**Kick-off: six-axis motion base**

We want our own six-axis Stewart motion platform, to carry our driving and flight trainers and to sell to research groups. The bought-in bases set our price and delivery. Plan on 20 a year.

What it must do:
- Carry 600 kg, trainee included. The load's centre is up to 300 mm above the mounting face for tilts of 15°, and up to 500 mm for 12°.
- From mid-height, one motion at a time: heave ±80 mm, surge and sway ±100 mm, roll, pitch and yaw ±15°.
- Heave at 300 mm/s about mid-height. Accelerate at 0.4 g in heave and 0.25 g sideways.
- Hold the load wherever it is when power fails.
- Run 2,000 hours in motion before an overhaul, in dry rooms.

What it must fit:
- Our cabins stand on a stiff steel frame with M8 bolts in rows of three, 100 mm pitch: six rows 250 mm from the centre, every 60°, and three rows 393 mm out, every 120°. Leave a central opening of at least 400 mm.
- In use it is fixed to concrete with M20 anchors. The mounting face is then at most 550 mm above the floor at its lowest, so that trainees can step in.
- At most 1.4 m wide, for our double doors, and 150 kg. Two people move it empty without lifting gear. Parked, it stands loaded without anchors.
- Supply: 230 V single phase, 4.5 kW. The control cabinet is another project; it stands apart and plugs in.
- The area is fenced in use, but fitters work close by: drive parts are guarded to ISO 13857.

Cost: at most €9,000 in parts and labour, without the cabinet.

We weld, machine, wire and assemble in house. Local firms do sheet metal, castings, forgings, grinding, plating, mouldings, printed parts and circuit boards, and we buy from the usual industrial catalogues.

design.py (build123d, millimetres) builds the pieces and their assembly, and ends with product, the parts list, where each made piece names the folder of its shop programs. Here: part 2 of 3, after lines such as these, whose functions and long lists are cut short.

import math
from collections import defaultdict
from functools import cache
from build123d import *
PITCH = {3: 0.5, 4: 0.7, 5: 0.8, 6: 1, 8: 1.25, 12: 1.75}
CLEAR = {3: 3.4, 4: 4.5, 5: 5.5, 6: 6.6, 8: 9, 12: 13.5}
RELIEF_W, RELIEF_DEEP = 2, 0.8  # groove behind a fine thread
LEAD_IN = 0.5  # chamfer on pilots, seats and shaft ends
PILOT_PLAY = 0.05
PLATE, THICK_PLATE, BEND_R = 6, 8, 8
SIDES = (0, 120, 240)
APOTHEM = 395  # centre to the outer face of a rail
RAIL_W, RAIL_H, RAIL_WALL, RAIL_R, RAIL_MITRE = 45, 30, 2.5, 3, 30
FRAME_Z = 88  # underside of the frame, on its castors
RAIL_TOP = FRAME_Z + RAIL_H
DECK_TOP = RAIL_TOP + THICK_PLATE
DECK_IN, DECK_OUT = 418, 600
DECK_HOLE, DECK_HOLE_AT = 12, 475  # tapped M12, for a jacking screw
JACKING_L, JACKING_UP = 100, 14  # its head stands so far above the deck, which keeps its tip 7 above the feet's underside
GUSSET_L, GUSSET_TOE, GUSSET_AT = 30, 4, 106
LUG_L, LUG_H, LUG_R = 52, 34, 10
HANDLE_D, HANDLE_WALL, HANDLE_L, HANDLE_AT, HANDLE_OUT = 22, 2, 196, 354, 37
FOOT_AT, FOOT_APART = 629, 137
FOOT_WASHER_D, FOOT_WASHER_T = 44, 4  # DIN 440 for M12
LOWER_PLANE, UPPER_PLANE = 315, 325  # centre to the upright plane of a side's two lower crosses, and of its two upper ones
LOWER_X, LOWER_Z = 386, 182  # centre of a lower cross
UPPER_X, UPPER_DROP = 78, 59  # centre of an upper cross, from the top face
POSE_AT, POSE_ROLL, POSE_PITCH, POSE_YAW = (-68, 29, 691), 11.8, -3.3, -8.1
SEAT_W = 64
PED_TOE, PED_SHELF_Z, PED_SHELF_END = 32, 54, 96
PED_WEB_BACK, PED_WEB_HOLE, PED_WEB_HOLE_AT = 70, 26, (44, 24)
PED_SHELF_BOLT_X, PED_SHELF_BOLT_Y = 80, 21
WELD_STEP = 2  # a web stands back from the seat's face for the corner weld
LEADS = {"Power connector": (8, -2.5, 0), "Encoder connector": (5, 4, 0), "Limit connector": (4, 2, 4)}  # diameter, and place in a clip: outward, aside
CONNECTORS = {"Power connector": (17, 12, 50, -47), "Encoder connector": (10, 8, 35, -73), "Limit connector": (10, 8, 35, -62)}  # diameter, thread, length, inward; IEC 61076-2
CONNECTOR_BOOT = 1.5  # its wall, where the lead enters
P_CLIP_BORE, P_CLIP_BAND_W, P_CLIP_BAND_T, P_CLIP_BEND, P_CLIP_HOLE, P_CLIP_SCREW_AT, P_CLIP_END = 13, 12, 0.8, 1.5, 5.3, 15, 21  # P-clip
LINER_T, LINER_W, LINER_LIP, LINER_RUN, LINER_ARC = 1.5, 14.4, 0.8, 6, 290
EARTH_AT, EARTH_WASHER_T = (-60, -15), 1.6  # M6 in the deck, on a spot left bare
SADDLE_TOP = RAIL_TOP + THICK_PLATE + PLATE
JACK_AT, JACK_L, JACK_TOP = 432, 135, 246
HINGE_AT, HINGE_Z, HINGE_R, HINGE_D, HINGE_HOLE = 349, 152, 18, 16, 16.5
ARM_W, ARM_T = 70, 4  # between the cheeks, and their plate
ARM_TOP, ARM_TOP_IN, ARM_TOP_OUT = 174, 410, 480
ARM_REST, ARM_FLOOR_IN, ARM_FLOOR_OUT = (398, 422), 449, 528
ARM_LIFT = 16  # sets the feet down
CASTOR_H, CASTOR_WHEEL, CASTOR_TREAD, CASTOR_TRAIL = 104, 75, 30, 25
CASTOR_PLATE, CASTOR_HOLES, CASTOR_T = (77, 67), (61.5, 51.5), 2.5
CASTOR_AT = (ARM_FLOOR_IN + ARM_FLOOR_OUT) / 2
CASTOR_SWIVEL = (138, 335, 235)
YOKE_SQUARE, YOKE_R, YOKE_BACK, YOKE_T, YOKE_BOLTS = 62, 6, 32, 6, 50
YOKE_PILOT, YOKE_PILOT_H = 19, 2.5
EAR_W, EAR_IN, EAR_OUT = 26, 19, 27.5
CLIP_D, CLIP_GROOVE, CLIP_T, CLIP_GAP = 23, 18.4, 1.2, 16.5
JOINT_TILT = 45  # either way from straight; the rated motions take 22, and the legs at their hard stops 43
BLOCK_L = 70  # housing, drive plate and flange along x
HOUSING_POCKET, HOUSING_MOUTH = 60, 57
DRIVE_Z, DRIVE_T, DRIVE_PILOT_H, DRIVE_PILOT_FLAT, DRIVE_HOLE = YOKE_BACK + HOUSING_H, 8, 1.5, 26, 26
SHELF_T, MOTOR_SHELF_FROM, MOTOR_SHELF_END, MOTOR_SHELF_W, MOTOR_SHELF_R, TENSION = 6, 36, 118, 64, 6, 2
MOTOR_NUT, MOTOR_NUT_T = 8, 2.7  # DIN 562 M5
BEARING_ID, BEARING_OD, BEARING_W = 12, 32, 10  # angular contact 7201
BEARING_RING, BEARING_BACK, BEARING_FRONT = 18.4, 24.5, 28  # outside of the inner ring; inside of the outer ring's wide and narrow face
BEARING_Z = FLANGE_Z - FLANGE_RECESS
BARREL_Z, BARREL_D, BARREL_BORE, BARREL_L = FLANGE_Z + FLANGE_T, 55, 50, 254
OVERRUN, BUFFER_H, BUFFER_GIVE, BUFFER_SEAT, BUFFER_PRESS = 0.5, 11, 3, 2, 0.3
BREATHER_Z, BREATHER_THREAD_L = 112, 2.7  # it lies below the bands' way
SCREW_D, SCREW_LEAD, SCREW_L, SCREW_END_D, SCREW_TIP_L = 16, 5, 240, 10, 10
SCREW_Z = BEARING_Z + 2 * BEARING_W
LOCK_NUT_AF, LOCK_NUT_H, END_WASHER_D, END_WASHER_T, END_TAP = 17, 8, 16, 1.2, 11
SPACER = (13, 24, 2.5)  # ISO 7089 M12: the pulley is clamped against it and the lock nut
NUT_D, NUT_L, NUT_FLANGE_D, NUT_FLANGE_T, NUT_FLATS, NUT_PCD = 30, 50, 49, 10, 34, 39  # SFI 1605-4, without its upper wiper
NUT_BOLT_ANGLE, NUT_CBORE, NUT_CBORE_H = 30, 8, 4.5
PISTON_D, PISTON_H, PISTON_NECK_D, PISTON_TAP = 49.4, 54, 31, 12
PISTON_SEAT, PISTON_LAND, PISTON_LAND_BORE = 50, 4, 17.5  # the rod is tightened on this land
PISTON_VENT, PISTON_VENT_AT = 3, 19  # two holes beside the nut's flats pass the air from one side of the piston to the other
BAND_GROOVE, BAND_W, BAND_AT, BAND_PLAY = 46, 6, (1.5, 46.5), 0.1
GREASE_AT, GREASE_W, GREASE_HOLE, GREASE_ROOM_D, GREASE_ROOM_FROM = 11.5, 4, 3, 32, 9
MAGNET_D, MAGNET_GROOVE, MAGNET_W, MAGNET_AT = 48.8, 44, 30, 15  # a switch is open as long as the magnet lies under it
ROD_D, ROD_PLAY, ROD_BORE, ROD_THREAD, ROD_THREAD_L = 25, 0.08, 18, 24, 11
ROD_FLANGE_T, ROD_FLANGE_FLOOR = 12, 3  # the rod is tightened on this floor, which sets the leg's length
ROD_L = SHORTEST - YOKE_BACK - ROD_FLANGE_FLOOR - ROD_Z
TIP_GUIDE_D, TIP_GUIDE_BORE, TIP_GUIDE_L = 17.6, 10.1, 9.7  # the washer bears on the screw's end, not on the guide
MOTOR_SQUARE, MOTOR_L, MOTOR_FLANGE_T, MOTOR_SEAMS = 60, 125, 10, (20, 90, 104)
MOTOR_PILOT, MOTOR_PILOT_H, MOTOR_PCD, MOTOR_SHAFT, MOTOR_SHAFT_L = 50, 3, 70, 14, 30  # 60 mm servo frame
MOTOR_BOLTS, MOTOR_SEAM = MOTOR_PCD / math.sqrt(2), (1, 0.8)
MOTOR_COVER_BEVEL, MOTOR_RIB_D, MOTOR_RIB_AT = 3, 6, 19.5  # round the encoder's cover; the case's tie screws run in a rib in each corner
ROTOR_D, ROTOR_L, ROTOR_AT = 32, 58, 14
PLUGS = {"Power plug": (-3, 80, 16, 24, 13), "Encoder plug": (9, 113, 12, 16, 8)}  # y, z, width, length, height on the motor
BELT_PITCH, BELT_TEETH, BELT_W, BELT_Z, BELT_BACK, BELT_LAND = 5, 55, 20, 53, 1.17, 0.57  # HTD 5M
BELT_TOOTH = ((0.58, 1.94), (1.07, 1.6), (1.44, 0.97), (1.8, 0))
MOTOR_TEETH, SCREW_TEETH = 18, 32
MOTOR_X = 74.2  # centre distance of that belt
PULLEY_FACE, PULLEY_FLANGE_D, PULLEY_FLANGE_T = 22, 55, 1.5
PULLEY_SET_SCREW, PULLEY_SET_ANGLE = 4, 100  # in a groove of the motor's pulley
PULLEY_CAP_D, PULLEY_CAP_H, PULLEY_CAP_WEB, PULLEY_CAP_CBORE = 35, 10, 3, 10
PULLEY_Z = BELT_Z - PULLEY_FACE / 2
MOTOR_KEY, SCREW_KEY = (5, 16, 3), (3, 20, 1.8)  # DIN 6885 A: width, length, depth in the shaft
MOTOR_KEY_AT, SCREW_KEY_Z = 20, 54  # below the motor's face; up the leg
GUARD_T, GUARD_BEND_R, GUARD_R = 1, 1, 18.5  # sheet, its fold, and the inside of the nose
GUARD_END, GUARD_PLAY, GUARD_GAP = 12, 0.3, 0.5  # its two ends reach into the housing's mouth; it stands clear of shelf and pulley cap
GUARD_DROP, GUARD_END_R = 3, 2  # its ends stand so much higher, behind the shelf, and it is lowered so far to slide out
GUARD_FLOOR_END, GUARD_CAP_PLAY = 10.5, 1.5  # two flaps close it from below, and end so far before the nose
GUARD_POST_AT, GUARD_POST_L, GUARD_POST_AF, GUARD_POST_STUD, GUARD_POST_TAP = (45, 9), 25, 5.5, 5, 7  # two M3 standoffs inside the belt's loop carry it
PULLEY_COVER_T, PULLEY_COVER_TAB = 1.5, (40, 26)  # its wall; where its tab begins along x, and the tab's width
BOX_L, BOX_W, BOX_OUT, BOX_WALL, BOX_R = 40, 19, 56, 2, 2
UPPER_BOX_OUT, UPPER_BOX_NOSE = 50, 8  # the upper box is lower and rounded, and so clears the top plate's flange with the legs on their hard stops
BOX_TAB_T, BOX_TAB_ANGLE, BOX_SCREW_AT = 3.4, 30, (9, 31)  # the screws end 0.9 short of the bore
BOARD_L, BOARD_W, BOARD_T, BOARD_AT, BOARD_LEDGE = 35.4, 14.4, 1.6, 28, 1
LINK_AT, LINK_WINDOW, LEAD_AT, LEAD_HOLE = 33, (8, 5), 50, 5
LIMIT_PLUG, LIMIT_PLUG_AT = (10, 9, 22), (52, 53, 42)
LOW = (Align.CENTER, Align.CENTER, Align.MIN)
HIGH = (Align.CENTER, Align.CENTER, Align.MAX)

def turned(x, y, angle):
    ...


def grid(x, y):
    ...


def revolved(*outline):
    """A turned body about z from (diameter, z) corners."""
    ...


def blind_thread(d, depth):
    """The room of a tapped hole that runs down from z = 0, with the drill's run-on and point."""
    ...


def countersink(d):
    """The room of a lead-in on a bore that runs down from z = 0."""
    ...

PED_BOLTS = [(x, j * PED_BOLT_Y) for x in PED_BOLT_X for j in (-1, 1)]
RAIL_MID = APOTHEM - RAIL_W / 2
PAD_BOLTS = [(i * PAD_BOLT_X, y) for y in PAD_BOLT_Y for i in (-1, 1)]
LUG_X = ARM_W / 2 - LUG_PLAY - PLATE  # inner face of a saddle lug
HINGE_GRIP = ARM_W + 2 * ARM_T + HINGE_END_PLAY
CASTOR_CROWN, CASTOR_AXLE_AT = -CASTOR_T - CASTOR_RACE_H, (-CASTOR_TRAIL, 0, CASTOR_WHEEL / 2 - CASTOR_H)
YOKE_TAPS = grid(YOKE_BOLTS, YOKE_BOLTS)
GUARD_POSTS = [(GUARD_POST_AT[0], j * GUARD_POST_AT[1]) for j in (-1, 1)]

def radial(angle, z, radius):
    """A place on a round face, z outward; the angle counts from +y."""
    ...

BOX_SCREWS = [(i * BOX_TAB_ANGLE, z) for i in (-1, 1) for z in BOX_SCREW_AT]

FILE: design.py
def make_breather():
    body = revolved((0, -BREATHER_THREAD_L), (6, -BREATHER_THREAD_L), (6, 0), (9, 0), (9, 3), (8, 4), (5, 4), (5, 3), (0, 3))
    with BuildPart() as breather:
        add(body)
        with BuildSketch():
            RegularPolygon(4.6, 6, major_radius=False)
        extrude(amount=2)
    return breather.part


# ---------------------------------------------------------------- screw, piston and rod

SPACER_Z = BEARING_Z - LOCK_NUT_H - SPACER[2]
SCREW_SEAT = SPACER_Z + 1 - SCREW_Z  # the step to the pulley's seat lies inside the spacer; from the bearing shoulder
SCREW_END = PULLEY_Z - PULLEY_FLANGE_T + 0.5 - SCREW_Z
NUT_BOLTS = [turned(i * NUT_PCD / 2, 0, j * NUT_BOLT_ANGLE) for i in (-1, 1) for j in (-1, 1)]
PISTON_VENTS = [(0, j * PISTON_VENT_AT) for j in (-1, 1)]
PISTON_TOP = PISTON_H + BUFFER_H - BUFFER_GIVE
PISTON_BORE_H = PISTON_SEAT - PISTON_LAND
PISTON_GROOVES = [  # diameter, lower side, width
    *[(BAND_GROOVE, z, BAND_W + BAND_PLAY) for z in BAND_AT], (BAND_GROOVE, GREASE_AT - GREASE_W / 2, GREASE_W), (MAGNET_GROOVE, MAGNET_AT, MAGNET_W + BAND_PLAY),
]  # fmt: skip


def key_outline(size, play=0.0):
    with BuildSketch() as outline:
        SlotOverall(size[1] + play, size[0], rotation=90)
    return outline.sketch


def make_key(size):
    outline = key_outline(size)
    with BuildPart() as key:
        extrude(outline, amount=size[0])
    return key.part


def key_place(shaft, size, z):
    """The floor of a keyway that faces +x."""
    return Location(Plane((shaft / 2 - size[2], 0, z), (0, 1, 0), (1, 0, 0)))


def make_ball_screw():
    """The ends come machined; z = 0 is the shoulder on the bearings."""
    tip, keyway, tapped = SCREW_L + SCREW_TIP_L, make_key(SCREW_KEY), blind_thread(4, END_TAP)
    shaft = revolved(
        (0, SCREW_END), (SCREW_END_D - 1, SCREW_END), (SCREW_END_D, SCREW_END + LEAD_IN), (SCREW_END_D, SCREW_SEAT), (BEARING_ID, SCREW_SEAT), (BEARING_ID, 0), (SCREW_D, 0), (SCREW_D, SCREW_L),
        (SCREW_END_D, SCREW_L), (SCREW_END_D, tip - LEAD_IN), (SCREW_END_D - 1, tip), (0, tip),
    )  # fmt: skip
    with BuildPart() as screw:
        add(shaft)
        with Locations(key_place(SCREW_END_D, SCREW_KEY, SCREW_KEY_Z - SCREW_Z)):
            add(keyway, mode=Mode.SUBTRACT)
        with Locations(Location((0, 0, SCREW_END), (180, 0, 0)), (0, 0, tip)):
            add(tapped, mode=Mode.SUBTRACT)
    return screw.part


def make_ball_nut():
    with BuildPart() as nut:
        Cylinder(NUT_FLANGE_D / 2, NUT_FLANGE_T, align=LOW)
        Box(NUT_FLANGE_D, NUT_FLATS, NUT_FLANGE_T, align=LOW, mode=Mode.INTERSECT)
        Cylinder((NUT_D - 0.02) / 2, NUT_L, align=LOW)
        chamfer(nut.faces().sort_by(Axis.Z)[-1].edges(), LEAD_IN)
        with Locations(*[Location((x, y, 0), (180, 0, 0)) for x, y in NUT_BOLTS]):
            CounterBoreHole(CLEAR[4] / 2, NUT_CBORE / 2, NUT_CBORE_H, NUT_FLANGE_T)
        Hole(SCREW_D / 2 + 0.05)
    return nut.part


def make_bearing_inner():
    return revolved((BEARING_ID, 0), (BEARING_RING, 0), (BEARING_RING, BEARING_W), (BEARING_ID, BEARING_W))


def make_bearing_outer():
    """The outer ring with its balls and seals; its back is at z = 0."""
    lip, front = BEARING_RING + 0.1, BEARING_W - LEAD_IN
    return revolved(
        (lip, LEAD_IN), (BEARING_BACK, LEAD_IN), (BEARING_BACK, 0), (BEARING_OD - 1, 0), (BEARING_OD, LEAD_IN),
        (BEARING_OD, front), (BEARING_OD - 1, BEARING_W), (BEARING_FRONT, BEARING_W), (BEARING_FRONT, front), (lip, front),
    )  # fmt: skip


def make_tip_guide():
    return revolved((TIP_GUIDE_BORE, 0), (TIP_GUIDE_D - 2, 0), (TIP_GUIDE_D, 1), (TIP_GUIDE_D, TIP_GUIDE_L - 1), (TIP_GUIDE_D - 2, TIP_GUIDE_L), (TIP_GUIDE_BORE, TIP_GUIDE_L))


def make_piston():
    tapped = blind_thread(4, PISTON_TAP)
    blank = revolved(
        (NUT_D + 2 * LEAD_IN, 0), (PISTON_D - 1, 0), (PISTON_D, LEAD_IN), (PISTON_D, PISTON_H - LEAD_IN), (PISTON_D - 1, PISTON_H),
        (PISTON_NECK_D, PISTON_H), (PISTON_NECK_D, PISTON_TOP - LEAD_IN), (PISTON_NECK_D - 1, PISTON_TOP), (ROD_THREAD, PISTON_TOP), (ROD_THREAD, PISTON_SEAT),
        (PISTON_LAND_BORE, PISTON_SEAT), (PISTON_LAND_BORE, PISTON_BORE_H), (GREASE_ROOM_D, PISTON_BORE_H), (GREASE_ROOM_D, GREASE_ROOM_FROM), (NUT_D, GREASE_ROOM_FROM), (NUT_D, LEAD_IN),
    )  # fmt: skip
    with BuildPart() as piston:
        add(blank)
        for d, z, width in PISTON_GROOVES:
            with BuildSketch(Plane.XY.offset(z)):
                Circle(PISTON_D)
                Circle(d / 2, mode=Mode.SUBTRACT)
            extrude(amount=width, mode=Mode.SUBTRACT)
        with Locations(*[Location((x, y, 0), (180, 0, 0)) for x, y in NUT_BOLTS]):
            add(tapped, mode=Mode.SUBTRACT)
        with Locations(*PISTON_VENTS):
            Hole(PISTON_VENT / 2)
        with Locations(radial(-90, GREASE_AT, PISTON_D / 2)):
            Hole(GREASE_HOLE / 2, PISTON_D / 2)
    return piston.part


def split_ring(d, bore, width):
    with BuildPart() as ring:
        with BuildSketch():
            Circle(d / 2)
            Circle(bore / 2, mode=Mode.SUBTRACT)
            Rectangle(d, 1, align=(Align.MIN, Align.CENTER), mode=Mode.SUBTRACT)
        extrude(amount=width)
    return ring.part


def make_guide_band():
    return split_ring(BARREL_BORE - BAND_PLAY, BAND_GROOVE, BAND_W)


def make_ring_magnet():
    return split_ring(MAGNET_D, MAGNET_GROOVE, MAGNET_W)


ROD_END = [
    (ROD_THREAD - 2 * RELIEF_DEEP, 0), (ROD_THREAD, RELIEF_DEEP), (ROD_THREAD, ROD_THREAD_L), (ROD_THREAD - 2 * RELIEF_DEEP, ROD_THREAD_L), (ROD_THREAD - 2 * RELIEF_DEEP, ROD_THREAD_L + RELIEF_W),
    (ROD_THREAD, ROD_THREAD_L + RELIEF_W), (ROD_D - ROD_PLAY, ROD_THREAD_L + RELIEF_W + 1.5),
]  # fmt: skip


def make_rod():
    """Both ends are alike, so it goes in either way round."""
    end = [(ROD_BORE, LEAD_IN), (ROD_BORE + 2 * LEAD_IN, 0), *ROD_END]
    return revolved(*end, *[(d, ROD_L - z) for d, z in end[::-1]])


def make_rod_flange():
    mouth = countersink(YOKE_PILOT)
    with BuildPart() as flange:
        with BuildSketch():
            RectangleRounded(YOKE_SQUARE, YOKE_SQUARE, YOKE_R)
        extrude(amount=ROD_FLANGE_T)
        Hole(YOKE_PILOT / 2)
        Cylinder(ROD_THREAD / 2, ROD_FLANGE_T - ROD_FLANGE_FLOOR, align=LOW, mode=Mode.SUBTRACT)
        with Locations((0, 0, ROD_FLANGE_T)):
            add(mouth, mode=Mode.SUBTRACT)
        with Locations(*YOKE_TAPS):
            Hole(CLEAR[6] / 2)
    return flange.part


# ---------------------------------------------------------------- motor and belt

ROTOR_TAIL = MOTOR_L - 8


def rotor_outline(play):
    """Shaft, magnet rotor, brake disc and encoder disc."""
    half, back = play / 2, ROTOR_AT + ROTOR_L
    return [
        (MOTOR_SHAFT + play, ROTOR_AT - half), (ROTOR_D + 6 * play, ROTOR_AT - half), (ROTOR_D + 6 * play, back + half), (12 + play, back + half),
        (12 + play, back + 18 - half), (42 + play, back + 18 - half), (42 + play, back + 22 + half), (8 + play, back + 22 + half),
        (8 + play, ROTOR_TAIL - 2 - half), (28 + play, ROTOR_TAIL - 2 - half), (28 + play, ROTOR_TAIL + half), (0, ROTOR_TAIL + half),
    ]  # fmt: skip


def make_servo_motor():
    room = revolved((0, -MOTOR_PILOT_H), (MOTOR_SHAFT + 0.1, -MOTOR_PILOT_H), *rotor_outline(0.1))
    with BuildSketch() as frame:
        Rectangle(MOTOR_SQUARE, MOTOR_SQUARE)
        with Locations(*grid(MOTOR_SQUARE, MOTOR_SQUARE)):  # corners relieved for the screws
            RectangleRounded(22, 22, 5, mode=Mode.SUBTRACT)
        chamfer(frame.vertices().filter_by(lambda v: max(abs(v.X), abs(v.Y)) > MOTOR_SQUARE / 2 - 0.1), 1.5)
    seam = frame.sketch - offset(frame.sketch, -MOTOR_SEAM[1])
    with BuildPart() as motor:
        with BuildSketch():
            RectangleRounded(MOTOR_SQUARE, MOTOR_SQUARE, 4)
            with Locations(*grid(MOTOR_BOLTS, MOTOR_BOLTS)):
                Circle(CLEAR[5] / 2, mode=Mode.SUBTRACT)
        extrude(amount=MOTOR_FLANGE_T)
        extrude(frame.sketch, amount=MOTOR_L)
        with BuildSketch(Plane.XY.offset(MOTOR_SEAMS[0])):
            with Locations(*grid(2 * MOTOR_RIB_AT, 2 * MOTOR_RIB_AT)):
                Circle(MOTOR_RIB_D / 2)
        extrude(amount=MOTOR_SEAMS[-1] - MOTOR_SEAMS[0])
        rim = motor.faces().sort_by(Axis.Z)[-1].edges().filter_by(GeomType.LINE)
        chamfer(rim.group_by(SortBy.LENGTH)[-1], MOTOR_COVER_BEVEL)
        for z in MOTOR_SEAMS:
            extrude(Pos(0, 0, z) * seam, amount=MOTOR_SEAM[0], dir=(0, 0, 1), mode=Mode.SUBTRACT)
        Cylinder(MOTOR_PILOT / 2, MOTOR_PILOT_H, align=HIGH)
        add(room, mode=Mode.SUBTRACT)
        for y, z, width, length, _ in PLUGS.values():  # keyed sockets
            with BuildSketch(Plane((MOTOR_SQUARE / 2, y, z), (0, 1, 0), (1, 0, 0))) as socket:
                Rectangle(width - 4, length - 8)
                chamfer(socket.vertices().group_by(Axis.Y)[-1], 2)
            extrude(amount=-4, mode=Mode.SUBTRACT)
    return motor.part


def make_servo_rotor():
    keyway, tapped = make_key(MOTOR_KEY), blind_thread(5, 11)
    shaft = revolved((0, -MOTOR_SHAFT_L), (MOTOR_SHAFT - 1, -MOTOR_SHAFT_L), (MOTOR_SHAFT, LEAD_IN - MOTOR_SHAFT_L), *rotor_outline(0))
    with BuildPart() as rotor:
        add(shaft)
        with Locations(key_place(MOTOR_SHAFT, MOTOR_KEY, -MOTOR_KEY_AT)):
            add(keyway, mode=Mode.SUBTRACT)
        with Locations(Location((0, 0, -MOTOR_SHAFT_L), (180, 0, 0))):
            add(tapped, mode=Mode.SUBTRACT)
    return rotor.part


def make_motor_plug(name):
    """z stands out from the motor; the lead leaves toward -y."""
    _, _, width, length, height = PLUGS[name]
    with BuildPart() as plug:
        Box(width, length, height, align=LOW)
        chamfer(plug.faces().sort_by(Axis.Z)[-1].edges(), 1.5)
        with BuildSketch() as nose:
            Rectangle(width - 4, length - 8)
            chamfer(nose.vertices().group_by(Axis.Y)[-1], 2)
        extrude(amount=-4)
        with Locations(Plane((0, -length / 2, height / 2 + 0.2), z_dir=(0, -1, 0))):
            Cylinder(height / 2 - 0.6, 5, align=LOW)
    return plug.part


def pitch_radius(teeth):
    return teeth * BELT_PITCH / (2 * math.pi)


def pulley_teeth(teeth):
    tip = pitch_radius(teeth) - BELT_LAND
    with BuildSketch() as groove:
        Polygon((-2.2, -1.1), (-1, -1.75), (0.3, -2.1), (0.3, 2.1), (-1, 1.75), (-2.2, 1.1), align=None)
    with BuildSketch() as outline:
        Circle(tip)
        with PolarLocations(tip, teeth):
            add(groove.sketch, mode=Mode.SUBTRACT)
    return outline.sketch


def make_screw_pulley():
    teeth = pulley_teeth(SCREW_TEETH)
    with BuildPart() as pulley:
        extrude(teeth, amount=PULLEY_FACE)
        with Locations((0, 0, -PULLEY_FLANGE_T), (0, 0, PULLEY_FACE)):
            Cylinder(PULLEY_FLANGE_D / 2, PULLEY_FLANGE_T, align=LOW)
        Hole(SCREW_END_D / 2 + 0.01)
        Box(SCREW_END_D / 2 + 1.4, SCREW_KEY[0] + 0.02, 3 * PULLEY_FACE, align=(Align.MIN, Align.CENTER, Align.CENTER), mode=Mode.SUBTRACT)
    return pulley.part


def pulley_set_screw_place(radius):
    return radial(PULLEY_SET_ANGLE - 90, PULLEY_FACE / 2, radius)


def make_motor_pulley():
    teeth = pulley_teeth(MOTOR_TEETH)
    with BuildPart() as pulley:
        extrude(teeth, amount=PULLEY_FACE)
        Hole(MOTOR_SHAFT / 2 + 0.01)
        Box(MOTOR_SHAFT / 2 + 2.3, MOTOR_KEY[0] + 0.02, 3 * PULLEY_FACE, align=(Align.MIN, Align.CENTER, Align.CENTER), mode=Mode.SUBTRACT)
        with Locations(pulley_set_screw_place(MOTOR_SHAFT + 2)):
            Hole(PULLEY_SET_SCREW / 2, MOTOR_SHAFT)
    return pulley.part


PULLEY_CAP_RECESS, PULLEY_CAP_BORE = PULLEY_Z + MOTOR_SHAFT_L - DRIVE_Z, MOTOR_SHAFT + PILOT_PLAY


def make_pulley_cap():
    """It is screwed on the end of the motor's shaft, keeps pulley and key on it, and guides the belt; z = 0 lies against the pulley."""
    head = -PULLEY_CAP_RECESS - PULLEY_CAP_WEB
    return revolved(
        (PULLEY_CAP_BORE, 0), (PULLEY_CAP_D - 2 * LEAD_IN, 0), (PULLEY_CAP_D, -LEAD_IN), (PULLEY_CAP_D, 1 - PULLEY_CAP_H), (PULLEY_CAP_D - 2, -PULLEY_CAP_H),
        (PULLEY_CAP_CBORE, -PULLEY_CAP_H), (PULLEY_CAP_CBORE, head), (CLEAR[5], head), (CLEAR[5], -PULLEY_CAP_RECESS), (PULLEY_CAP_BORE, -PULLEY_CAP_RECESS),
    )  # fmt: skip


BELT_LEAN = math.asin((pitch_radius(SCREW_TEETH) - pitch_radius(MOTOR_TEETH)) / MOTOR_X)


def belt_point(along, out):
    """The point so far along the pitch line, clockwise from where it leaves the screw's pulley, and so far outside it."""
    r1, r2, a = pitch_radius(SCREW_TEETH), pitch_radius(MOTOR_TEETH), BELT_LEAN
    run, wrap = MOTOR_X * math.cos(a), r2 * (math.pi - 2 * a)
    if along < run:
        return (r1 + out) * math.sin(a) + along * math.cos(a), (r1 + out) * math.cos(a) - along * math.sin(a)
    if (along := along - run) < wrap:
        t = math.pi / 2 - a - along / r2
        return MOTOR_X + (r2 + out) * math.cos(t), (r2 + out) * math.sin(t)
    if (along := along - wrap) < run:
        return MOTOR_X + (r2 + out) * math.sin(a) - along * math.cos(a), -(r2 + out) * math.cos(a) - along * math.sin(a)
    t = a - math.pi / 2 - (along - run) / r1
    return (r1 + out) * math.cos(t), (r1 + out) * math.sin(t)


def groove_angle(x, tooth):
    """How a pulley at x is turned, so that a groove takes that tooth of the belt."""
    px, py = belt_point((tooth + 0.5) * BELT_PITCH, 0)
    return math.degrees(math.atan2(py, px - x))


def make_belt():
    half = [(u, -BELT_LAND - depth) for u, depth in BELT_TOOTH]
    inside = [belt_point((k + 0.5) * BELT_PITCH + u, h) for k in range(BELT_TEETH) for u, h in [(-u, h) for u, h in half[::-1]] + half]
    r1, r2 = (pitch_radius(teeth) + BELT_BACK for teeth in (SCREW_TEETH, MOTOR_TEETH))
    (x1, y1), (x2, y2) = ((x + r * math.sin(BELT_LEAN), r * math.cos(BELT_LEAN)) for x, r in ((0, r1), (MOTOR_X, r2)))
    with BuildPart() as belt:
        with BuildSketch():
            with BuildLine():
                Line((x1, -y1), (x2, -y2))
                ThreePointArc((x2, -y2), (MOTOR_X + r2, 0), (x2, y2))
                Line((x2, y2), (x1, y1))
                ThreePointArc((x1, y1), (-r1, 0), (x1, -y1))
            make_face()
            Polygon(*inside[::-1], align=None, mode=Mode.SUBTRACT)
        extrude(amount=BELT_W / 2, both=True)
    return belt.part


GUARD_Z = DRIVE_Z - SHELF_T - GUARD_POST_L - GUARD_T  # underside of its floor
GUARD_HEM, GUARD_TOP = PULLEY_Z + GUARD_GAP - GUARD_Z, DRIVE_Z - SHELF_T - GUARD_GAP - GUARD_Z  # lower and upper edge of the band
GUARD_OUT, GUARD_FOLD = GUARD_R + GUARD_T, GUARD_BEND_R + GUARD_T
GUARD_CORNER = Vector(MOTOR_X - GUARD_END, HOUSING_MOUTH / 2 - GUARD_PLAY)
GUARD_RUN = math.sqrt(GUARD_CORNER.length**2 - GUARD_OUT**2)
GUARD_LEAN = math.degrees(math.atan2(GUARD_CORNER.Y, GUARD_CORNER.X) - math.atan2(GUARD_OUT, GUARD_RUN))
GUARD_ALONG, GUARD_ACROSS = Vector(turned(1, 0, -GUARD_LEAN)), Vector(turned(0, 1, -GUARD_LEAN))  # along one side to the nose, and out through that side


def guard_station(x, out):
    """Where a line along the guard's side, so far out from the motor's axis, passes that x of the leg."""
    lean = math.radians(GUARD_LEAN)
    return (x - MOTOR_X - out * math.sin(lean)) / math.cos(lean)


GUARD_FLAP = guard_station(MOTOR_SHELF_FROM, GUARD_R - GUARD_BEND_R), -GUARD_FLOOR_END


def guard_side():
    """One straight side, from the housing to the nose, and down to the fold of its flap."""
    raised, (start, end) = guard_station(BLOCK_L / 2, GUARD_OUT), GUARD_FLAP
    with BuildSketch() as side:
        Polygon(
            (0, GUARD_HEM), (0, GUARD_TOP), (raised, GUARD_TOP), (raised, GUARD_TOP + GUARD_DROP), (-GUARD_RUN, GUARD_TOP + GUARD_DROP), (-GUARD_RUN, GUARD_HEM),
            (start, GUARD_HEM), (start, GUARD_FOLD), (end, GUARD_FOLD), (end, GUARD_HEM), align=None,
        )  # fmt: skip
        fillet(side.vertices().group_by(Axis.X)[0], GUARD_END_R)
    return side.sketch


def guard_flap():
    """One half of the floor, between the housing and the pulley cap."""
    with BuildSketch() as flap:
        with Locations(GUARD_ALONG * GUARD_FLAP[1] + GUARD_ACROSS * (GUARD_R - GUARD_BEND_R)):
            Rectangle(GUARD_RUN, GUARD_RUN, rotation=-GUARD_LEAN, align=Align.MAX)
        with Locations((MOTOR_SHELF_FROM - MOTOR_X, GUARD_GAP / 2)):
            Rectangle(MOTOR_X, HOUSING_MOUTH, align=Align.MIN, mode=Mode.INTERSECT)
        Circle(PULLEY_CAP_D / 2 + GUARD_CAP_PLAY, mode=Mode.SUBTRACT)
        with Locations((GUARD_POST_AT[0] - MOTOR_X, GUARD_POST_AT[1])):
            Circle(CLEAR[3] / 2, mode=Mode.SUBTRACT)
    return flap.sketch

def make_belt_guard():
    """One strip: both flaps are folded, then the nose is rolled. The origin lies on the motor's axis, level with the floor's underside."""
    side, flap, (start, end) = guard_side(), guard_flap(), GUARD_FLAP
    with BuildPart() as guard:
        with BuildSketch(Plane(GUARD_ACROSS * GUARD_OUT, GUARD_ALONG, -GUARD_ACROSS)):
            add(side)
        extrude(amount=GUARD_T)
        with BuildSketch(Plane(GUARD_ALONG * start, GUARD_ACROSS, GUARD_ALONG)):  # the fold
            with Locations((GUARD_R - GUARD_BEND_R, GUARD_FOLD)):
                Circle(GUARD_FOLD)
                Circle(GUARD_BEND_R, mode=Mode.SUBTRACT)
                Rectangle(GUARD_FOLD, GUARD_FOLD, align=(Align.MIN, Align.MAX), mode=Mode.INTERSECT)
        extrude(amount=end - start)
        extrude(flap, amount=GUARD_T, dir=(0, 0, 1))
        mirror(about=Plane.XZ)
        with BuildSketch(Plane((0, 0, 0), GUARD_ACROSS, GUARD_ALONG)):  # the nose
            with Locations((GUARD_R, GUARD_HEM)):
                Rectangle(GUARD_T, GUARD_TOP - GUARD_HEM, align=Align.MIN)
        revolve(axis=-Axis.Z, revolution_arc=180 - 2 * GUARD_LEAN)
    return guard.part


def make_guard_post():
    """z = 0 bears on the shelf, and the stud points to -z."""
    body, stud, tapped = hexagon(GUARD_POST_AF, GUARD_POST_L), revolved(*shank(3, GUARD_POST_STUD), (0, 0)), blind_thread(3, GUARD_POST_TAP)
    with BuildPart() as post:
        add([body, stud])
        with Locations((0, 0, GUARD_POST_L)):
            add(tapped, mode=Mode.SUBTRACT)
    return post.part


def make_pulley_cover():
    """It encloses the pulley cap from below, and the guard's screws hold its tab; z = 0 lies against the guard's floor, on the motor's axis."""
    inside, depth = PULLEY_CAP_D + 2 * GUARD_CAP_PLAY, GUARD_Z - PULLEY_Z + PULLEY_CAP_H + GUARD_CAP_PLAY
    outside, under = inside + 2 * PULLEY_COVER_T, -depth - PULLEY_COVER_T
    cup = revolved((0, 0), (outside, 0), (outside, under + 1), (outside - 2, under), (0, under))
    room = revolved((0, 0), (inside, 0), (inside, -depth), (0, -depth))
    tab_x, tab_w = PULLEY_COVER_TAB
    with BuildPart() as cover:
        add(cup)
        with BuildSketch():
            with Locations((tab_x - MOTOR_X, 0)):
                Rectangle(MOTOR_X - tab_x, tab_w, align=(Align.MIN, Align.CENTER))
        extrude(amount=-PULLEY_COVER_T)
        add(room, mode=Mode.SUBTRACT)
        with Locations(*[(x - MOTOR_X, y) for x, y in GUARD_POSTS]):
            Hole(CLEAR[3] / 2)
    return cover.part


# ---------------------------------------------------------------- sensors and leads


def sensor_box(out, nose=0):
    """The origin lies on the barrel's axis, at the box's outer end; nose rounds that end."""
    tab = BARREL_D / 2 + BOX_TAB_T
    with BuildPart() as box:
        with BuildSketch() as outline:
            Rectangle(BOX_W, out, align=(Align.CENTER, Align.MIN))
            for i in (-1, 1):  # feet that lie on the barrel
                Polygon(*[turned(i * x, y, -i * BOX_TAB_ANGLE) for x, y in ((-8, tab - 6), (4.5, tab - 6), (4.5, tab), (-8, tab))][::i], align=None)
            Circle(BARREL_D / 2, mode=Mode.SUBTRACT)
        extrude(amount=BOX_L)
        if nose:
            fillet(box.edges().filter_by(Axis.X).group_by(Axis.Y)[-1].sort_by(Axis.Z)[0], nose)
        fillet(box.edges().filter_by(Axis.Z).group_by(Axis.Y)[-1], BOX_R)
        with BuildSketch(Plane.XY.offset(BOX_WALL)):  # the board lies on two ledges
            Rectangle(BOX_W - 2 * BOX_WALL, BOARD_AT + BOARD_T, align=(Align.CENTER, Align.MIN))
        extrude(amount=BOX_L - 2 * BOX_WALL, mode=Mode.SUBTRACT)
        with BuildSketch(Plane.YZ) as room:
            with Locations((0, BOX_WALL)):
                Rectangle(out - BOX_WALL, BOX_L - 2 * BOX_WALL, align=Align.MIN)
            if nose:
                fillet(room.vertices().sort_by_distance((out, 0))[0], nose - BOX_WALL)
        extrude(amount=BOX_W / 2 - BOX_WALL - BOARD_LEDGE, both=True, mode=Mode.SUBTRACT)
        with Locations((0, LINK_AT, BOX_L)):  # passes the link's plug, JST GH with four poles
            Box(*LINK_WINDOW, 2 * BOX_WALL, mode=Mode.SUBTRACT)
        with Locations(*[radial(angle, z, tab) for angle, z in BOX_SCREWS]):
            Hole(CLEAR[3] / 2, 4)
    return box.part


def make_sensor_box():
    shell = sensor_box(BOX_OUT)
    with BuildPart() as box:
        add(shell)
        with Locations((0, LEAD_AT, 0)):
            Cylinder(LEAD_HOLE / 2, 2 * BOX_WALL, mode=Mode.SUBTRACT)
    return box.part


def make_upper_sensor_box():
    return sensor_box(UPPER_BOX_OUT, UPPER_BOX_NOSE)


def make_sensor_board():
    with BuildPart() as board:
        Box(BOARD_L, BOARD_W, BOARD_T, align=LOW)
    return board.part


def make_limit_plug():
    """A latched plug and its socket, in line."""
    width, depth, length = LIMIT_PLUG
    with BuildPart() as plug:
        Box(width, depth, length / 2, align=HIGH)
        Box(width - 2, depth - 2, length / 2, align=LOW)
        Box(3, depth + 3, length / 2)
    return plug.part


def make_connector(name):
    """A moulded cable plug with pins; the lead enters at z = 0."""
    d, thread_d, length, _ = CONNECTORS[name]
    nut, pins = length - 1.5 * thread_d, length - 0.7 * thread_d
    shell = revolved(
        (0, 0), (LEADS[name][0] + 2 * CONNECTOR_BOOT, 0), (d - 1, length / 3), (d - 1, nut), (d, nut), (d, pins), (thread_d, pins), (thread_d, length), (0.7 * thread_d, length), (0.7 * thread_d, pins), (0, pins),
    )  # fmt: skip
    with BuildPart() as plug:
        add(shell)
        with Locations((0, 0.35 * thread_d, pins)):  # coding
            Box(1, 1.4, length - pins - 1, align=LOW)
    return plug.part


P_CLIP_AXIS = P_CLIP_BORE / 2 + LINER_T + P_CLIP_BAND_T  # of the leads, above the face that the clip lies on
P_CLIP_LEGS = 2 * P_CLIP_BAND_T + 0.2


def make_clip_band():
    """The leads run along y, and the screw lies toward +x."""
    loop, knee, upper = P_CLIP_AXIS - P_CLIP_BAND_T / 2, P_CLIP_BEND + P_CLIP_BAND_T / 2, P_CLIP_LEGS - P_CLIP_BAND_T / 2
    fall = math.degrees(math.asin((P_CLIP_AXIS - upper - knee) / (loop + knee)))
    knee_x = (loop + knee) * math.cos(math.radians(fall))
    with BuildPart() as band:
        with BuildLine(Plane.XZ) as path:
            Line((P_CLIP_END, P_CLIP_BAND_T / 2), (0, P_CLIP_BAND_T / 2))
            CenterArc((0, P_CLIP_AXIS), loop, -90, -270 - fall)
            CenterArc((knee_x, upper + knee), knee, 180 - fall, 90 + fall)
            Line((knee_x, upper), (P_CLIP_END, upper))
        with BuildSketch(Plane((P_CLIP_END, 0, P_CLIP_BAND_T / 2), (0, 1, 0), (-1, 0, 0))):
            Rectangle(P_CLIP_BAND_W, P_CLIP_BAND_T)
        sweep(path=path.line)
        with Locations((P_CLIP_SCREW_AT, 0)):
            Hole(P_CLIP_HOLE / 2)
        fillet(band.edges().filter_by(Axis.Z).group_by(Axis.X)[-1], 0.4 * P_CLIP_BAND_W)
    return band.part


def make_clip_liner():
    with BuildPart() as liner:
        with BuildSketch(Plane.YZ) as channel:  # it grips the band's edges
            with Locations((0, -LINER_LIP)):
                Rectangle(LINER_W, LINER_LIP + P_CLIP_BAND_T + LINER_T, align=(Align.CENTER, Align.MIN))
            with Locations((0, P_CLIP_BAND_T / 2)):
                Rectangle(P_CLIP_BAND_W + 0.1, P_CLIP_BAND_T + 0.1, mode=Mode.SUBTRACT)
            Rectangle(P_CLIP_BAND_W - 4, 2 * LINER_LIP, align=(Align.CENTER, Align.MAX), mode=Mode.SUBTRACT)
        extrude(amount=LINER_RUN)
        revolve(channel.sketch, axis=Axis((0, 0, P_CLIP_AXIS), (0, 1, 0)), revolution_arc=LINER_ARC)
        split(bisect_by=Plane.XY)  # the screw presses its lips flat
    return liner.part


# ---------------------------------------------------------------- standard parts


def shank(d, length):
    tip = min(0.12 * d, 0.6)
    return [(0, -length), (d - 2 * tip, -length), (d, tip - length), (d, 0)]


def socket_screw(outline, top, key, depth):
    blank = revolved(*outline)
    with BuildPart() as screw:
        add(blank)
        with BuildSketch(Plane.XY.offset(top)):
            RegularPolygon(key / 2, 6, major_radius=False)
        extrude(amount=-depth, mode=Mode.SUBTRACT)
    return screw.part


def make_cap_screw(d, length):
    head, key = {4: (7, 3), 5: (8.5, 4), 6: (10, 5), 8: (13, 6)}[d]
    return socket_screw([*shank(d, length), (head, 0), (head, 0.9 * d), (0.9 * head, d), (0, d)], d, key, 0.55 * d)


def make_button_screw(d, length):
    key = {3: 2, 5: 3}[d]
    return socket_screw([*shank(d, length), (1.9 * d, 0), (1.9 * d, 0.08 * d), (1.72 * d, 0.22 * d), (1.3 * key, 0.55 * d), (0, 0.55 * d)], 0.55 * d, key, d / 3)


def make_set_screw(d, length):
    return socket_screw([*shank(d, length), (0, 0)], 0, d / 2, 0.6 * d)


def hexagon(flats, height, bore=0):
    bevel = revolved((0, 0), (flats, 0), (1.2 * flats, 0.06 * flats), (1.2 * flats, height - 0.06 * flats), (flats, height), (0, height))
    with BuildPart() as body:
        with BuildSketch():
            RegularPolygon(flats / 2, 6, major_radius=False)
        extrude(amount=height)
        add(bevel, mode=Mode.INTERSECT)
        if bore:
            Hole(bore / 2)
    return body.part


def make_hex_bolt(d, length):
    head, stem = hexagon(*{6: (10, 4), 8: (13, 5.3), 12: (18, 7.5)}[d]), revolved(*shank(d, length), (0, 0))
    with BuildPart() as bolt:
        add([head, stem])
    return bolt.part


def make_washer(bore, outside, thickness):
    return revolved((bore, 0), (outside, 0), (outside, thickness), (bore, thickness))


def make_motor_nut():
    with BuildPart() as nut:
        Box(MOTOR_NUT, MOTOR_NUT, MOTOR_NUT_T, align=LOW)
        Hole(5 / 2)
    return nut.part


def make_jack_screw():
    return revolved(*shank(12, JACK_L), (0, 0))


def make_jack_nut():
    body, flange = hexagon(18, 12, 12), revolved((12, 0), (26, 0), (26, 1.8), (17, 3.6), (12, 3.6))
    with BuildPart() as nut:
        add([body, flange])
    return nut.part


# ---------------------------------------------------------------- where every copy goes, and how it gets there

PLACES, BODIES = defaultdict(list), defaultdict(list, base=[])
JOINS, JOINTS, STOPS, LOOPS, COUPLES, DRIVES, CABLES = [], [], [], [], [], [], []
UP, DOWN, FLIP = (0, 0, 1), (0, 0, -1), Rot(180, 0, 0)


def frame(origin, x, z):
    return Location(Plane(origin, x, z))


def point(place, *local):
    return (place * Pos(*local)).position


def way(place, *local):
    return point(place, *local) - place.position


def put(piece, body, *places):
    """Places copies of a piece on a body, and gives their names."""
    names = [f"{piece}-{len(PLACES[piece]) + k + 1}" for k in range(len(places))]
    PLACES[piece] += places
    BODIES[body] += names
    return names


def step(names, place=None, side=UP, travel=0, **more):
    return {"put": names, **({"from": way(place, *side), "travel": travel} if travel else {}), **more}


def along(names, place, *moves, **more):
    return {"put": names, "path": [way(place, *move) for move in moves], **more}


def join(kind, names, *others):
    JOINS.extend([name, other, kind] for name in names for other in others)


def hinge(name, on, moves, at, axis, **more):
    JOINTS.append({"name": name, "type": "hinge", "on": on, "moves": moves, "at": at, "axis": axis, **more})


def pivot(name, on, moves, yoke, straight, as_it_stands):
    """One axis of a universal joint: that of the yoke's cups."""
    tilt = straight.get_signed_angle(as_it_stands, way(yoke, 1, 0, 0))
    hinge(name, on, moves, yoke.position, way(yoke, 1, 0, 0), range=[round(-JOINT_TILT - tilt, 1), round(JOINT_TILT - tilt, 1)])


def top_pose(x, y, z, roll, pitch, yaw):
    return Pos(x, y, z) * Rot(0, 0, yaw) * Rot(0, pitch, 0) * Rot(roll, 0, 0)


def cross_centres(side, end, top):
    turn = Rot(0, 0, side)
    return point(turn, end * LOWER_X, -LOWER_PLANE, LOWER_Z), point(top * turn, end * UPPER_X, -UPPER_PLANE, -UPPER_DROP)


def leg_length(side, end, top):
    lower, upper = cross_centres(side, end, top)
    return (upper - lower).length


TOP = top_pose(*POSE_AT, POSE_ROLL, POSE_PITCH, POSE_YAW)


def base_frame():
    """MIG-welded in a jig, then tapped and powder-coated."""
    rails = put("Rail", "base", *[Rot(0, 0, side) * Pos(0, -RAIL_MID, FRAME_Z + RAIL_H / 2) for side in SIDES])
    steps, fittings, decks, pads = [], [], {}, {}
    for k, side in enumerate(SIDES):
        corner, near = Rot(0, 0, side), (rails[(k + 1) % 3], rails[(k + 2) % 3])
        deck = decks[side] = put("Deck", "base", corner * Pos(0, 0, RAIL_TOP))
        ribs = [put(name, "base", corner * Pos(0, y, FRAME_Z + RAIL_H / 2) * Rot(90, 0, 0)) for name, y in (("End rib", DECK_OUT), ("Inner rib", DECK_IN + PLATE))]
        flange = put("Anchor flange", "base", corner * Pos(0, DECK_IN, FRAME_Z))
        shelf = put("Foot shelf", "base", corner * Pos(0, DECK_OUT, FRAME_Z))
        gussets = put("Gusset", "base", *[corner * frame((i * GUSSET_AT - PLATE / 2, DECK_OUT, FRAME_Z + PLATE), (0, 1, 0), (1, 0, 0)) for i in (-1, 1)])
        join("weld", deck + ribs[0] + flange, *near)
        join("weld", ribs[0] + ribs[1], *deck)
        join("weld", flange, *ribs[1])
        join("weld", shelf + gussets, *ribs[0])
        join("weld", gussets, *shelf)
        steps += [step(deck, corner, UP, 40), step(ribs[0], corner, (0, 1, 0), 40), step(ribs[1], corner, DOWN, 40), step(flange, corner, DOWN, 40), step(shelf, corner, (0, 1, 0), 40), step(gussets, corner, UP, 50)]
        spots = [corner * Pos(i * FOOT_APART / 2, FOOT_AT, FRAME_Z) for i in (-1, 1)]
        fittings += [
            step(put("Rubber foot", "base", *spots), corner, DOWN, 20),
            step(put("Foot washer", "base", *[at * Pos(0, 0, PLATE) for at in spots]), corner, UP, 40),
            step(put("Foot bolt", "base", *[at * Pos(0, 0, PLATE + FOOT_WASHER_T) for at in spots]), corner, UP, 40),
            step(put("Jacking screw", "base", corner * Pos(0, DECK_HOLE_AT, DECK_TOP + JACKING_UP)), corner, UP, JACKING_L),
        ]
    for rail, side in zip(rails, SIDES):
        turn, height = Rot(0, 0, side), FRAME_Z + LUG_H / 2
        pads[side] = put("Castor pad", "base", turn * Rot(0, 0, 180) * Pos(0, 0, RAIL_TOP))
        join("weld", pads[side], rail)
        steps.append(step(pads[side], turn, UP, 30))
        for end in (-1, 1):
            lugs = put("Handle lug", "base", *[turn * frame((end * HANDLE_AT + i * HANDLE_L / 2, -APOTHEM, height), (0, -1, 0), (i, 0, 0)) for i in (-1, 1)])
            handle = put("Handle", "base", turn * Pos(end * HANDLE_AT, -APOTHEM - HANDLE_OUT, height))
            join("weld", lugs, rail, *handle)
            steps += [step(lugs, turn, (0, -1, 0), 30), step(handle, turn, (0, -1, 0), 40)]
    return [step(rails), *steps, *fittings]


def jack_rise():
    """How far the jack nut is run up for the bracket's full lift: the plate's outer part meets the rim of its flange."""
    lift = math.radians(ARM_LIFT)
    return (JACK_AT + 13 - HINGE_AT) * math.tan(lift) + (ARM_TOP + ARM_T - HINGE_Z) * (1 / math.cos(lift) - 1)


def castor_unit(n, side):
    """The castors only move the empty machine; before it is loaded, the jack nuts are run up and it stands on its feet."""
    at, arm, fork, wheel, nut = Rot(0, 0, side + 180), f"castor bracket {n}", f"castor fork {n}", f"castor wheel {n}", f"jack nut {n}"
    upright = lambda x: at * frame((x, 0, 0), (0, 1, 0), (1, 0, 0))
    saddle = put("Saddle", "base", at * Pos(0, 0, SADDLE_TOP - PLATE))
    lugs = put("Saddle lug", "base", upright(LUG_X), upright(-LUG_X - PLATE))
    cheeks = put("Castor cheek", arm, upright(ARM_W / 2), upright(-ARM_W / 2 - ARM_T))
    mount = at * Pos(0, CASTOR_AT, CASTOR_H) * Rot(0, 0, 90)
    floor = put("Castor floor", arm, mount)
    back = put("Castor back", arm, at * Pos(0, ARM_FLOOR_IN, (ARM_TOP + CASTOR_H) / 2) * Rot(90, 0, 0))
    top = put("Castor top", arm, at * Pos(0, 0, ARM_TOP))
    join("weld", lugs, *saddle)
    join("weld", floor + back + top, *cheeks)
    pin = at * frame((ARM_W / 2 + ARM_T, HINGE_AT, HINGE_Z), (0, 1, 0), (-1, 0, 0))
    pin_name, clip = put("Hinge pin", "base", pin), put("Hinge circlip", "base", pin * Pos(0, 0, HINGE_GRIP))
    join("snap", clip, *pin_name)
    swivel = mount * Rot(0, 0, CASTOR_SWIVEL[n - 1] + 90)
    castor = put("Castor plate", arm, mount) + put("Castor fork", fork, swivel) + put("Castor wheel", wheel, swivel * Pos(CASTOR_AXLE_AT) * Rot(90, 0, 0))
    jack = at * Pos(0, JACK_AT, 0)
    jack_nut = put("Jack nut", nut, jack * Pos(0, 0, ARM_TOP + ARM_T))
    turns = 360 / PITCH[12]
    JOINTS.append({"name": nut, "type": "screw", "on": "base", "moves": nut, "at": jack.position, "axis": UP, "pitch": PITCH[12], "range": [0, (JACK_TOP - ARM_TOP - ARM_T) * turns], "comes_out": True})
    hinge(f"castor lift {n}", "base", arm, point(at, 0, HINGE_AT, HINGE_Z), way(at, 1, 0, 0), range=[0, ARM_LIFT], after={nut: jack_rise() * turns}, holds_by=jack_nut + top)
    hinge(f"castor swivel {n}", arm, fork, mount.position, UP)
    hinge(f"castor axle {n}", fork, wheel, point(swivel, *CASTOR_AXLE_AT), way(swivel, 0, 1, 0))
    STOPS.append({"joint": f"castor lift {n}", "at": 0, "between": [cheeks[0], *saddle]})
    return [
        {"group": f"saddle {n}", "steps": [
            step(saddle), step(lugs, at, UP, 30),
            step(put("Jack screw", "base", jack * Pos(0, 0, JACK_TOP)), at, UP, 40),
            step(put("Jack lock nut", "base", jack * Pos(0, 0, SADDLE_TOP - PLATE) * FLIP), at, DOWN, 30),
            step(put("Jack lock nut", "base", jack * Pos(0, 0, SADDLE_TOP)), at, UP, JACK_L),
        ]},
        step([f"@saddle {n}"], at, UP, 30),
        step(put("Saddle screw", "base", *[at * Pos(x, y, SADDLE_TOP) for x, y in PAD_BOLTS]), at, UP, 30),
        {"group": arm, "steps": [step(floor), step(cheeks, at, UP, 80), step(back, at, UP, 80), step(top, at, UP, 30)]},
        step([f"@{arm}"], at, UP, 160), step(pin_name, pin, DOWN, HINGE_GRIP + 10), step(clip, pin, UP, 15), step(jack_nut, at, UP, 80),
        step(castor, at, DOWN, 30),
        *[along(put("Castor bolt, thread lock", arm, mount * Pos(x, y, -CASTOR_T) * FLIP), mount, (0, 0, -10.5), (x, 2 * y, 0)) for x, y in grid(*CASTOR_HOLES)],
    ]  # fmt: skip


THREAD_IN_TILT, THREAD_IN_ABOUT, THREAD_IN_PATH = 25, (16, 0, -19), ((-16, 0, 10.5), (-6, 0, 50))  # a cross leaves its yoke so


def cross_in(names, yoke):
    """A bare cross is tilted, and fed into one ear after the other."""
    return step(names, turn={"at": point(yoke, *THREAD_IN_ABOUT), "axis": way(yoke, 0, 1, 0), "angle": THREAD_IN_TILT}, path=[way(yoke, *move) for move in THREAD_IN_PATH])


def yoke_on(names, yoke, other):
    """The second yoke goes on by the same moves, toward the side on which it has more room."""
    if way(yoke, 1, 0, 0).dot(way(other, 0, 0, 1)) < 0:
        yoke = yoke * Rot(0, 0, 180)
    tilted = yoke * Rot(0, -THREAD_IN_TILT, 0)
    return step(names, turn={"at": point(yoke, *THREAD_IN_ABOUT), "axis": way(yoke, 0, 1, 0), "angle": -THREAD_IN_TILT}, path=[-way(tilted, *move) for move in THREAD_IN_PATH])


def cups(name, yoke, body):
    """Two needle cups are pressed into a yoke, and clipped inside its ears."""
    ears = [yoke * frame((0, 0, 0), (0, 0, -i), (i, 0, 0)) for i in (-1, 1)]
    pair, clips = put("Needle cup", body, *ears), put("Cup clip", body, *[ear * Pos(0, 0, EAR_IN - CLIP_T) for ear in ears])
    join("press", pair, *name)
    for cup, clip in zip(pair, clips):
        join("snap", [clip], cup)
    return [*[step([cup], ear, UP, 25) for cup, ear in zip(pair, ears)], step(clips, ears[0], (0, 1, 0), 25)]


def joint_unit(name, fixed, cross, moving):
    """A universal joint is put together on the bench, under a press. Each part is (piece, body, place)."""
    first, second = put(*fixed), put(*moving)
    steps = [step(first), cross_in(put(*cross), fixed[2]), *cups(first, fixed[2], fixed[1]), yoke_on(second, moving[2], fixed[2]), *cups(second, moving[2], moving[1])]
    return {"group": name, "steps": steps}


def yoke_screws(yoke, body):
    """The other yoke is tipped aside for the driver, first one way and then the other."""
    out = lambda x, y: [(0, y, 12), (0, y, 70), (4 * x, 0, 20)] if body == "platform" else [(x, y, 0)]  # under the top plate they come in between the bracket's webs
    return [along(put("Yoke screw", body, yoke * Pos(x, y, YOKE_T - YOKE_BACK)), yoke, (0, 0, 12.5), *out(x, y)) for x, y in YOKE_TAPS]


def universal_joint(centre, seat, along_slope, leg):
    """The places of the fixed yoke, the cross and the leg's yoke; leg points from the cross into the leg."""
    first, normal = seat.x_axis.direction if along_slope else seat.y_axis.direction, seat.z_axis.direction
    second = leg.cross(first).normalized()
    return frame(centre, first, normal), frame(centre, first, first.cross(second)), frame(centre, second, -leg)


def pedestal(n, at, end):
    base, seat = put("Pedestal base", "base", at), put("Pedestal seat", "base", at)
    webs = put("Pedestal web", "base", *[at * Pos(0, y, 0) * Rot(90, 0, 0) for y in (-SEAT_W / 2, SEAT_W / 2 + PLATE)])
    back = put("Pedestal back", "base", at * frame((PED_WEB_BACK - WELD_STEP - PLATE, 0, PED_SHELF_Z / 2), (0, 1, 0), (1, 0, 0)))
    join("weld", base + seat + back, *webs)
    earth = at * Pos(EARTH_AT[0], end * EARTH_AT[1], 0)
    return [
        {"group": f"pedestal {n}", "steps": [step(base), step(webs, at, UP, 20), step(back, at, UP, 60), step(seat, at, UP, 60)]},
        step(put("Earth washer", "base", earth), at, UP, 20), step(put("Earth screw", "base", earth * Pos(0, 0, EARTH_WASHER_T)), at, UP, 20),
        step([f"@pedestal {n}"], at, UP, 30),
        step(put("Pedestal bolt", "base", *[at * Pos(x, y, PLATE) for x, y in PED_BOLTS[:2]]), at, UP, 80),
        along(put("Pedestal bolt", "base", *[at * Pos(x, y, PLATE) for x, y in PED_BOLTS[2:]]), at, (0, 0, 18), (22, 0, 0), (0, 0, 60)),
        step(put("Shelf bolt", "base", *[at * Pos(PED_SHELF_BOLT_X, j * PED_SHELF_BOLT_Y, PED_SHELF_Z) for j in (-1, 1)]), at, UP, 20),  # they clamp nothing
    ]  # fmt: skip
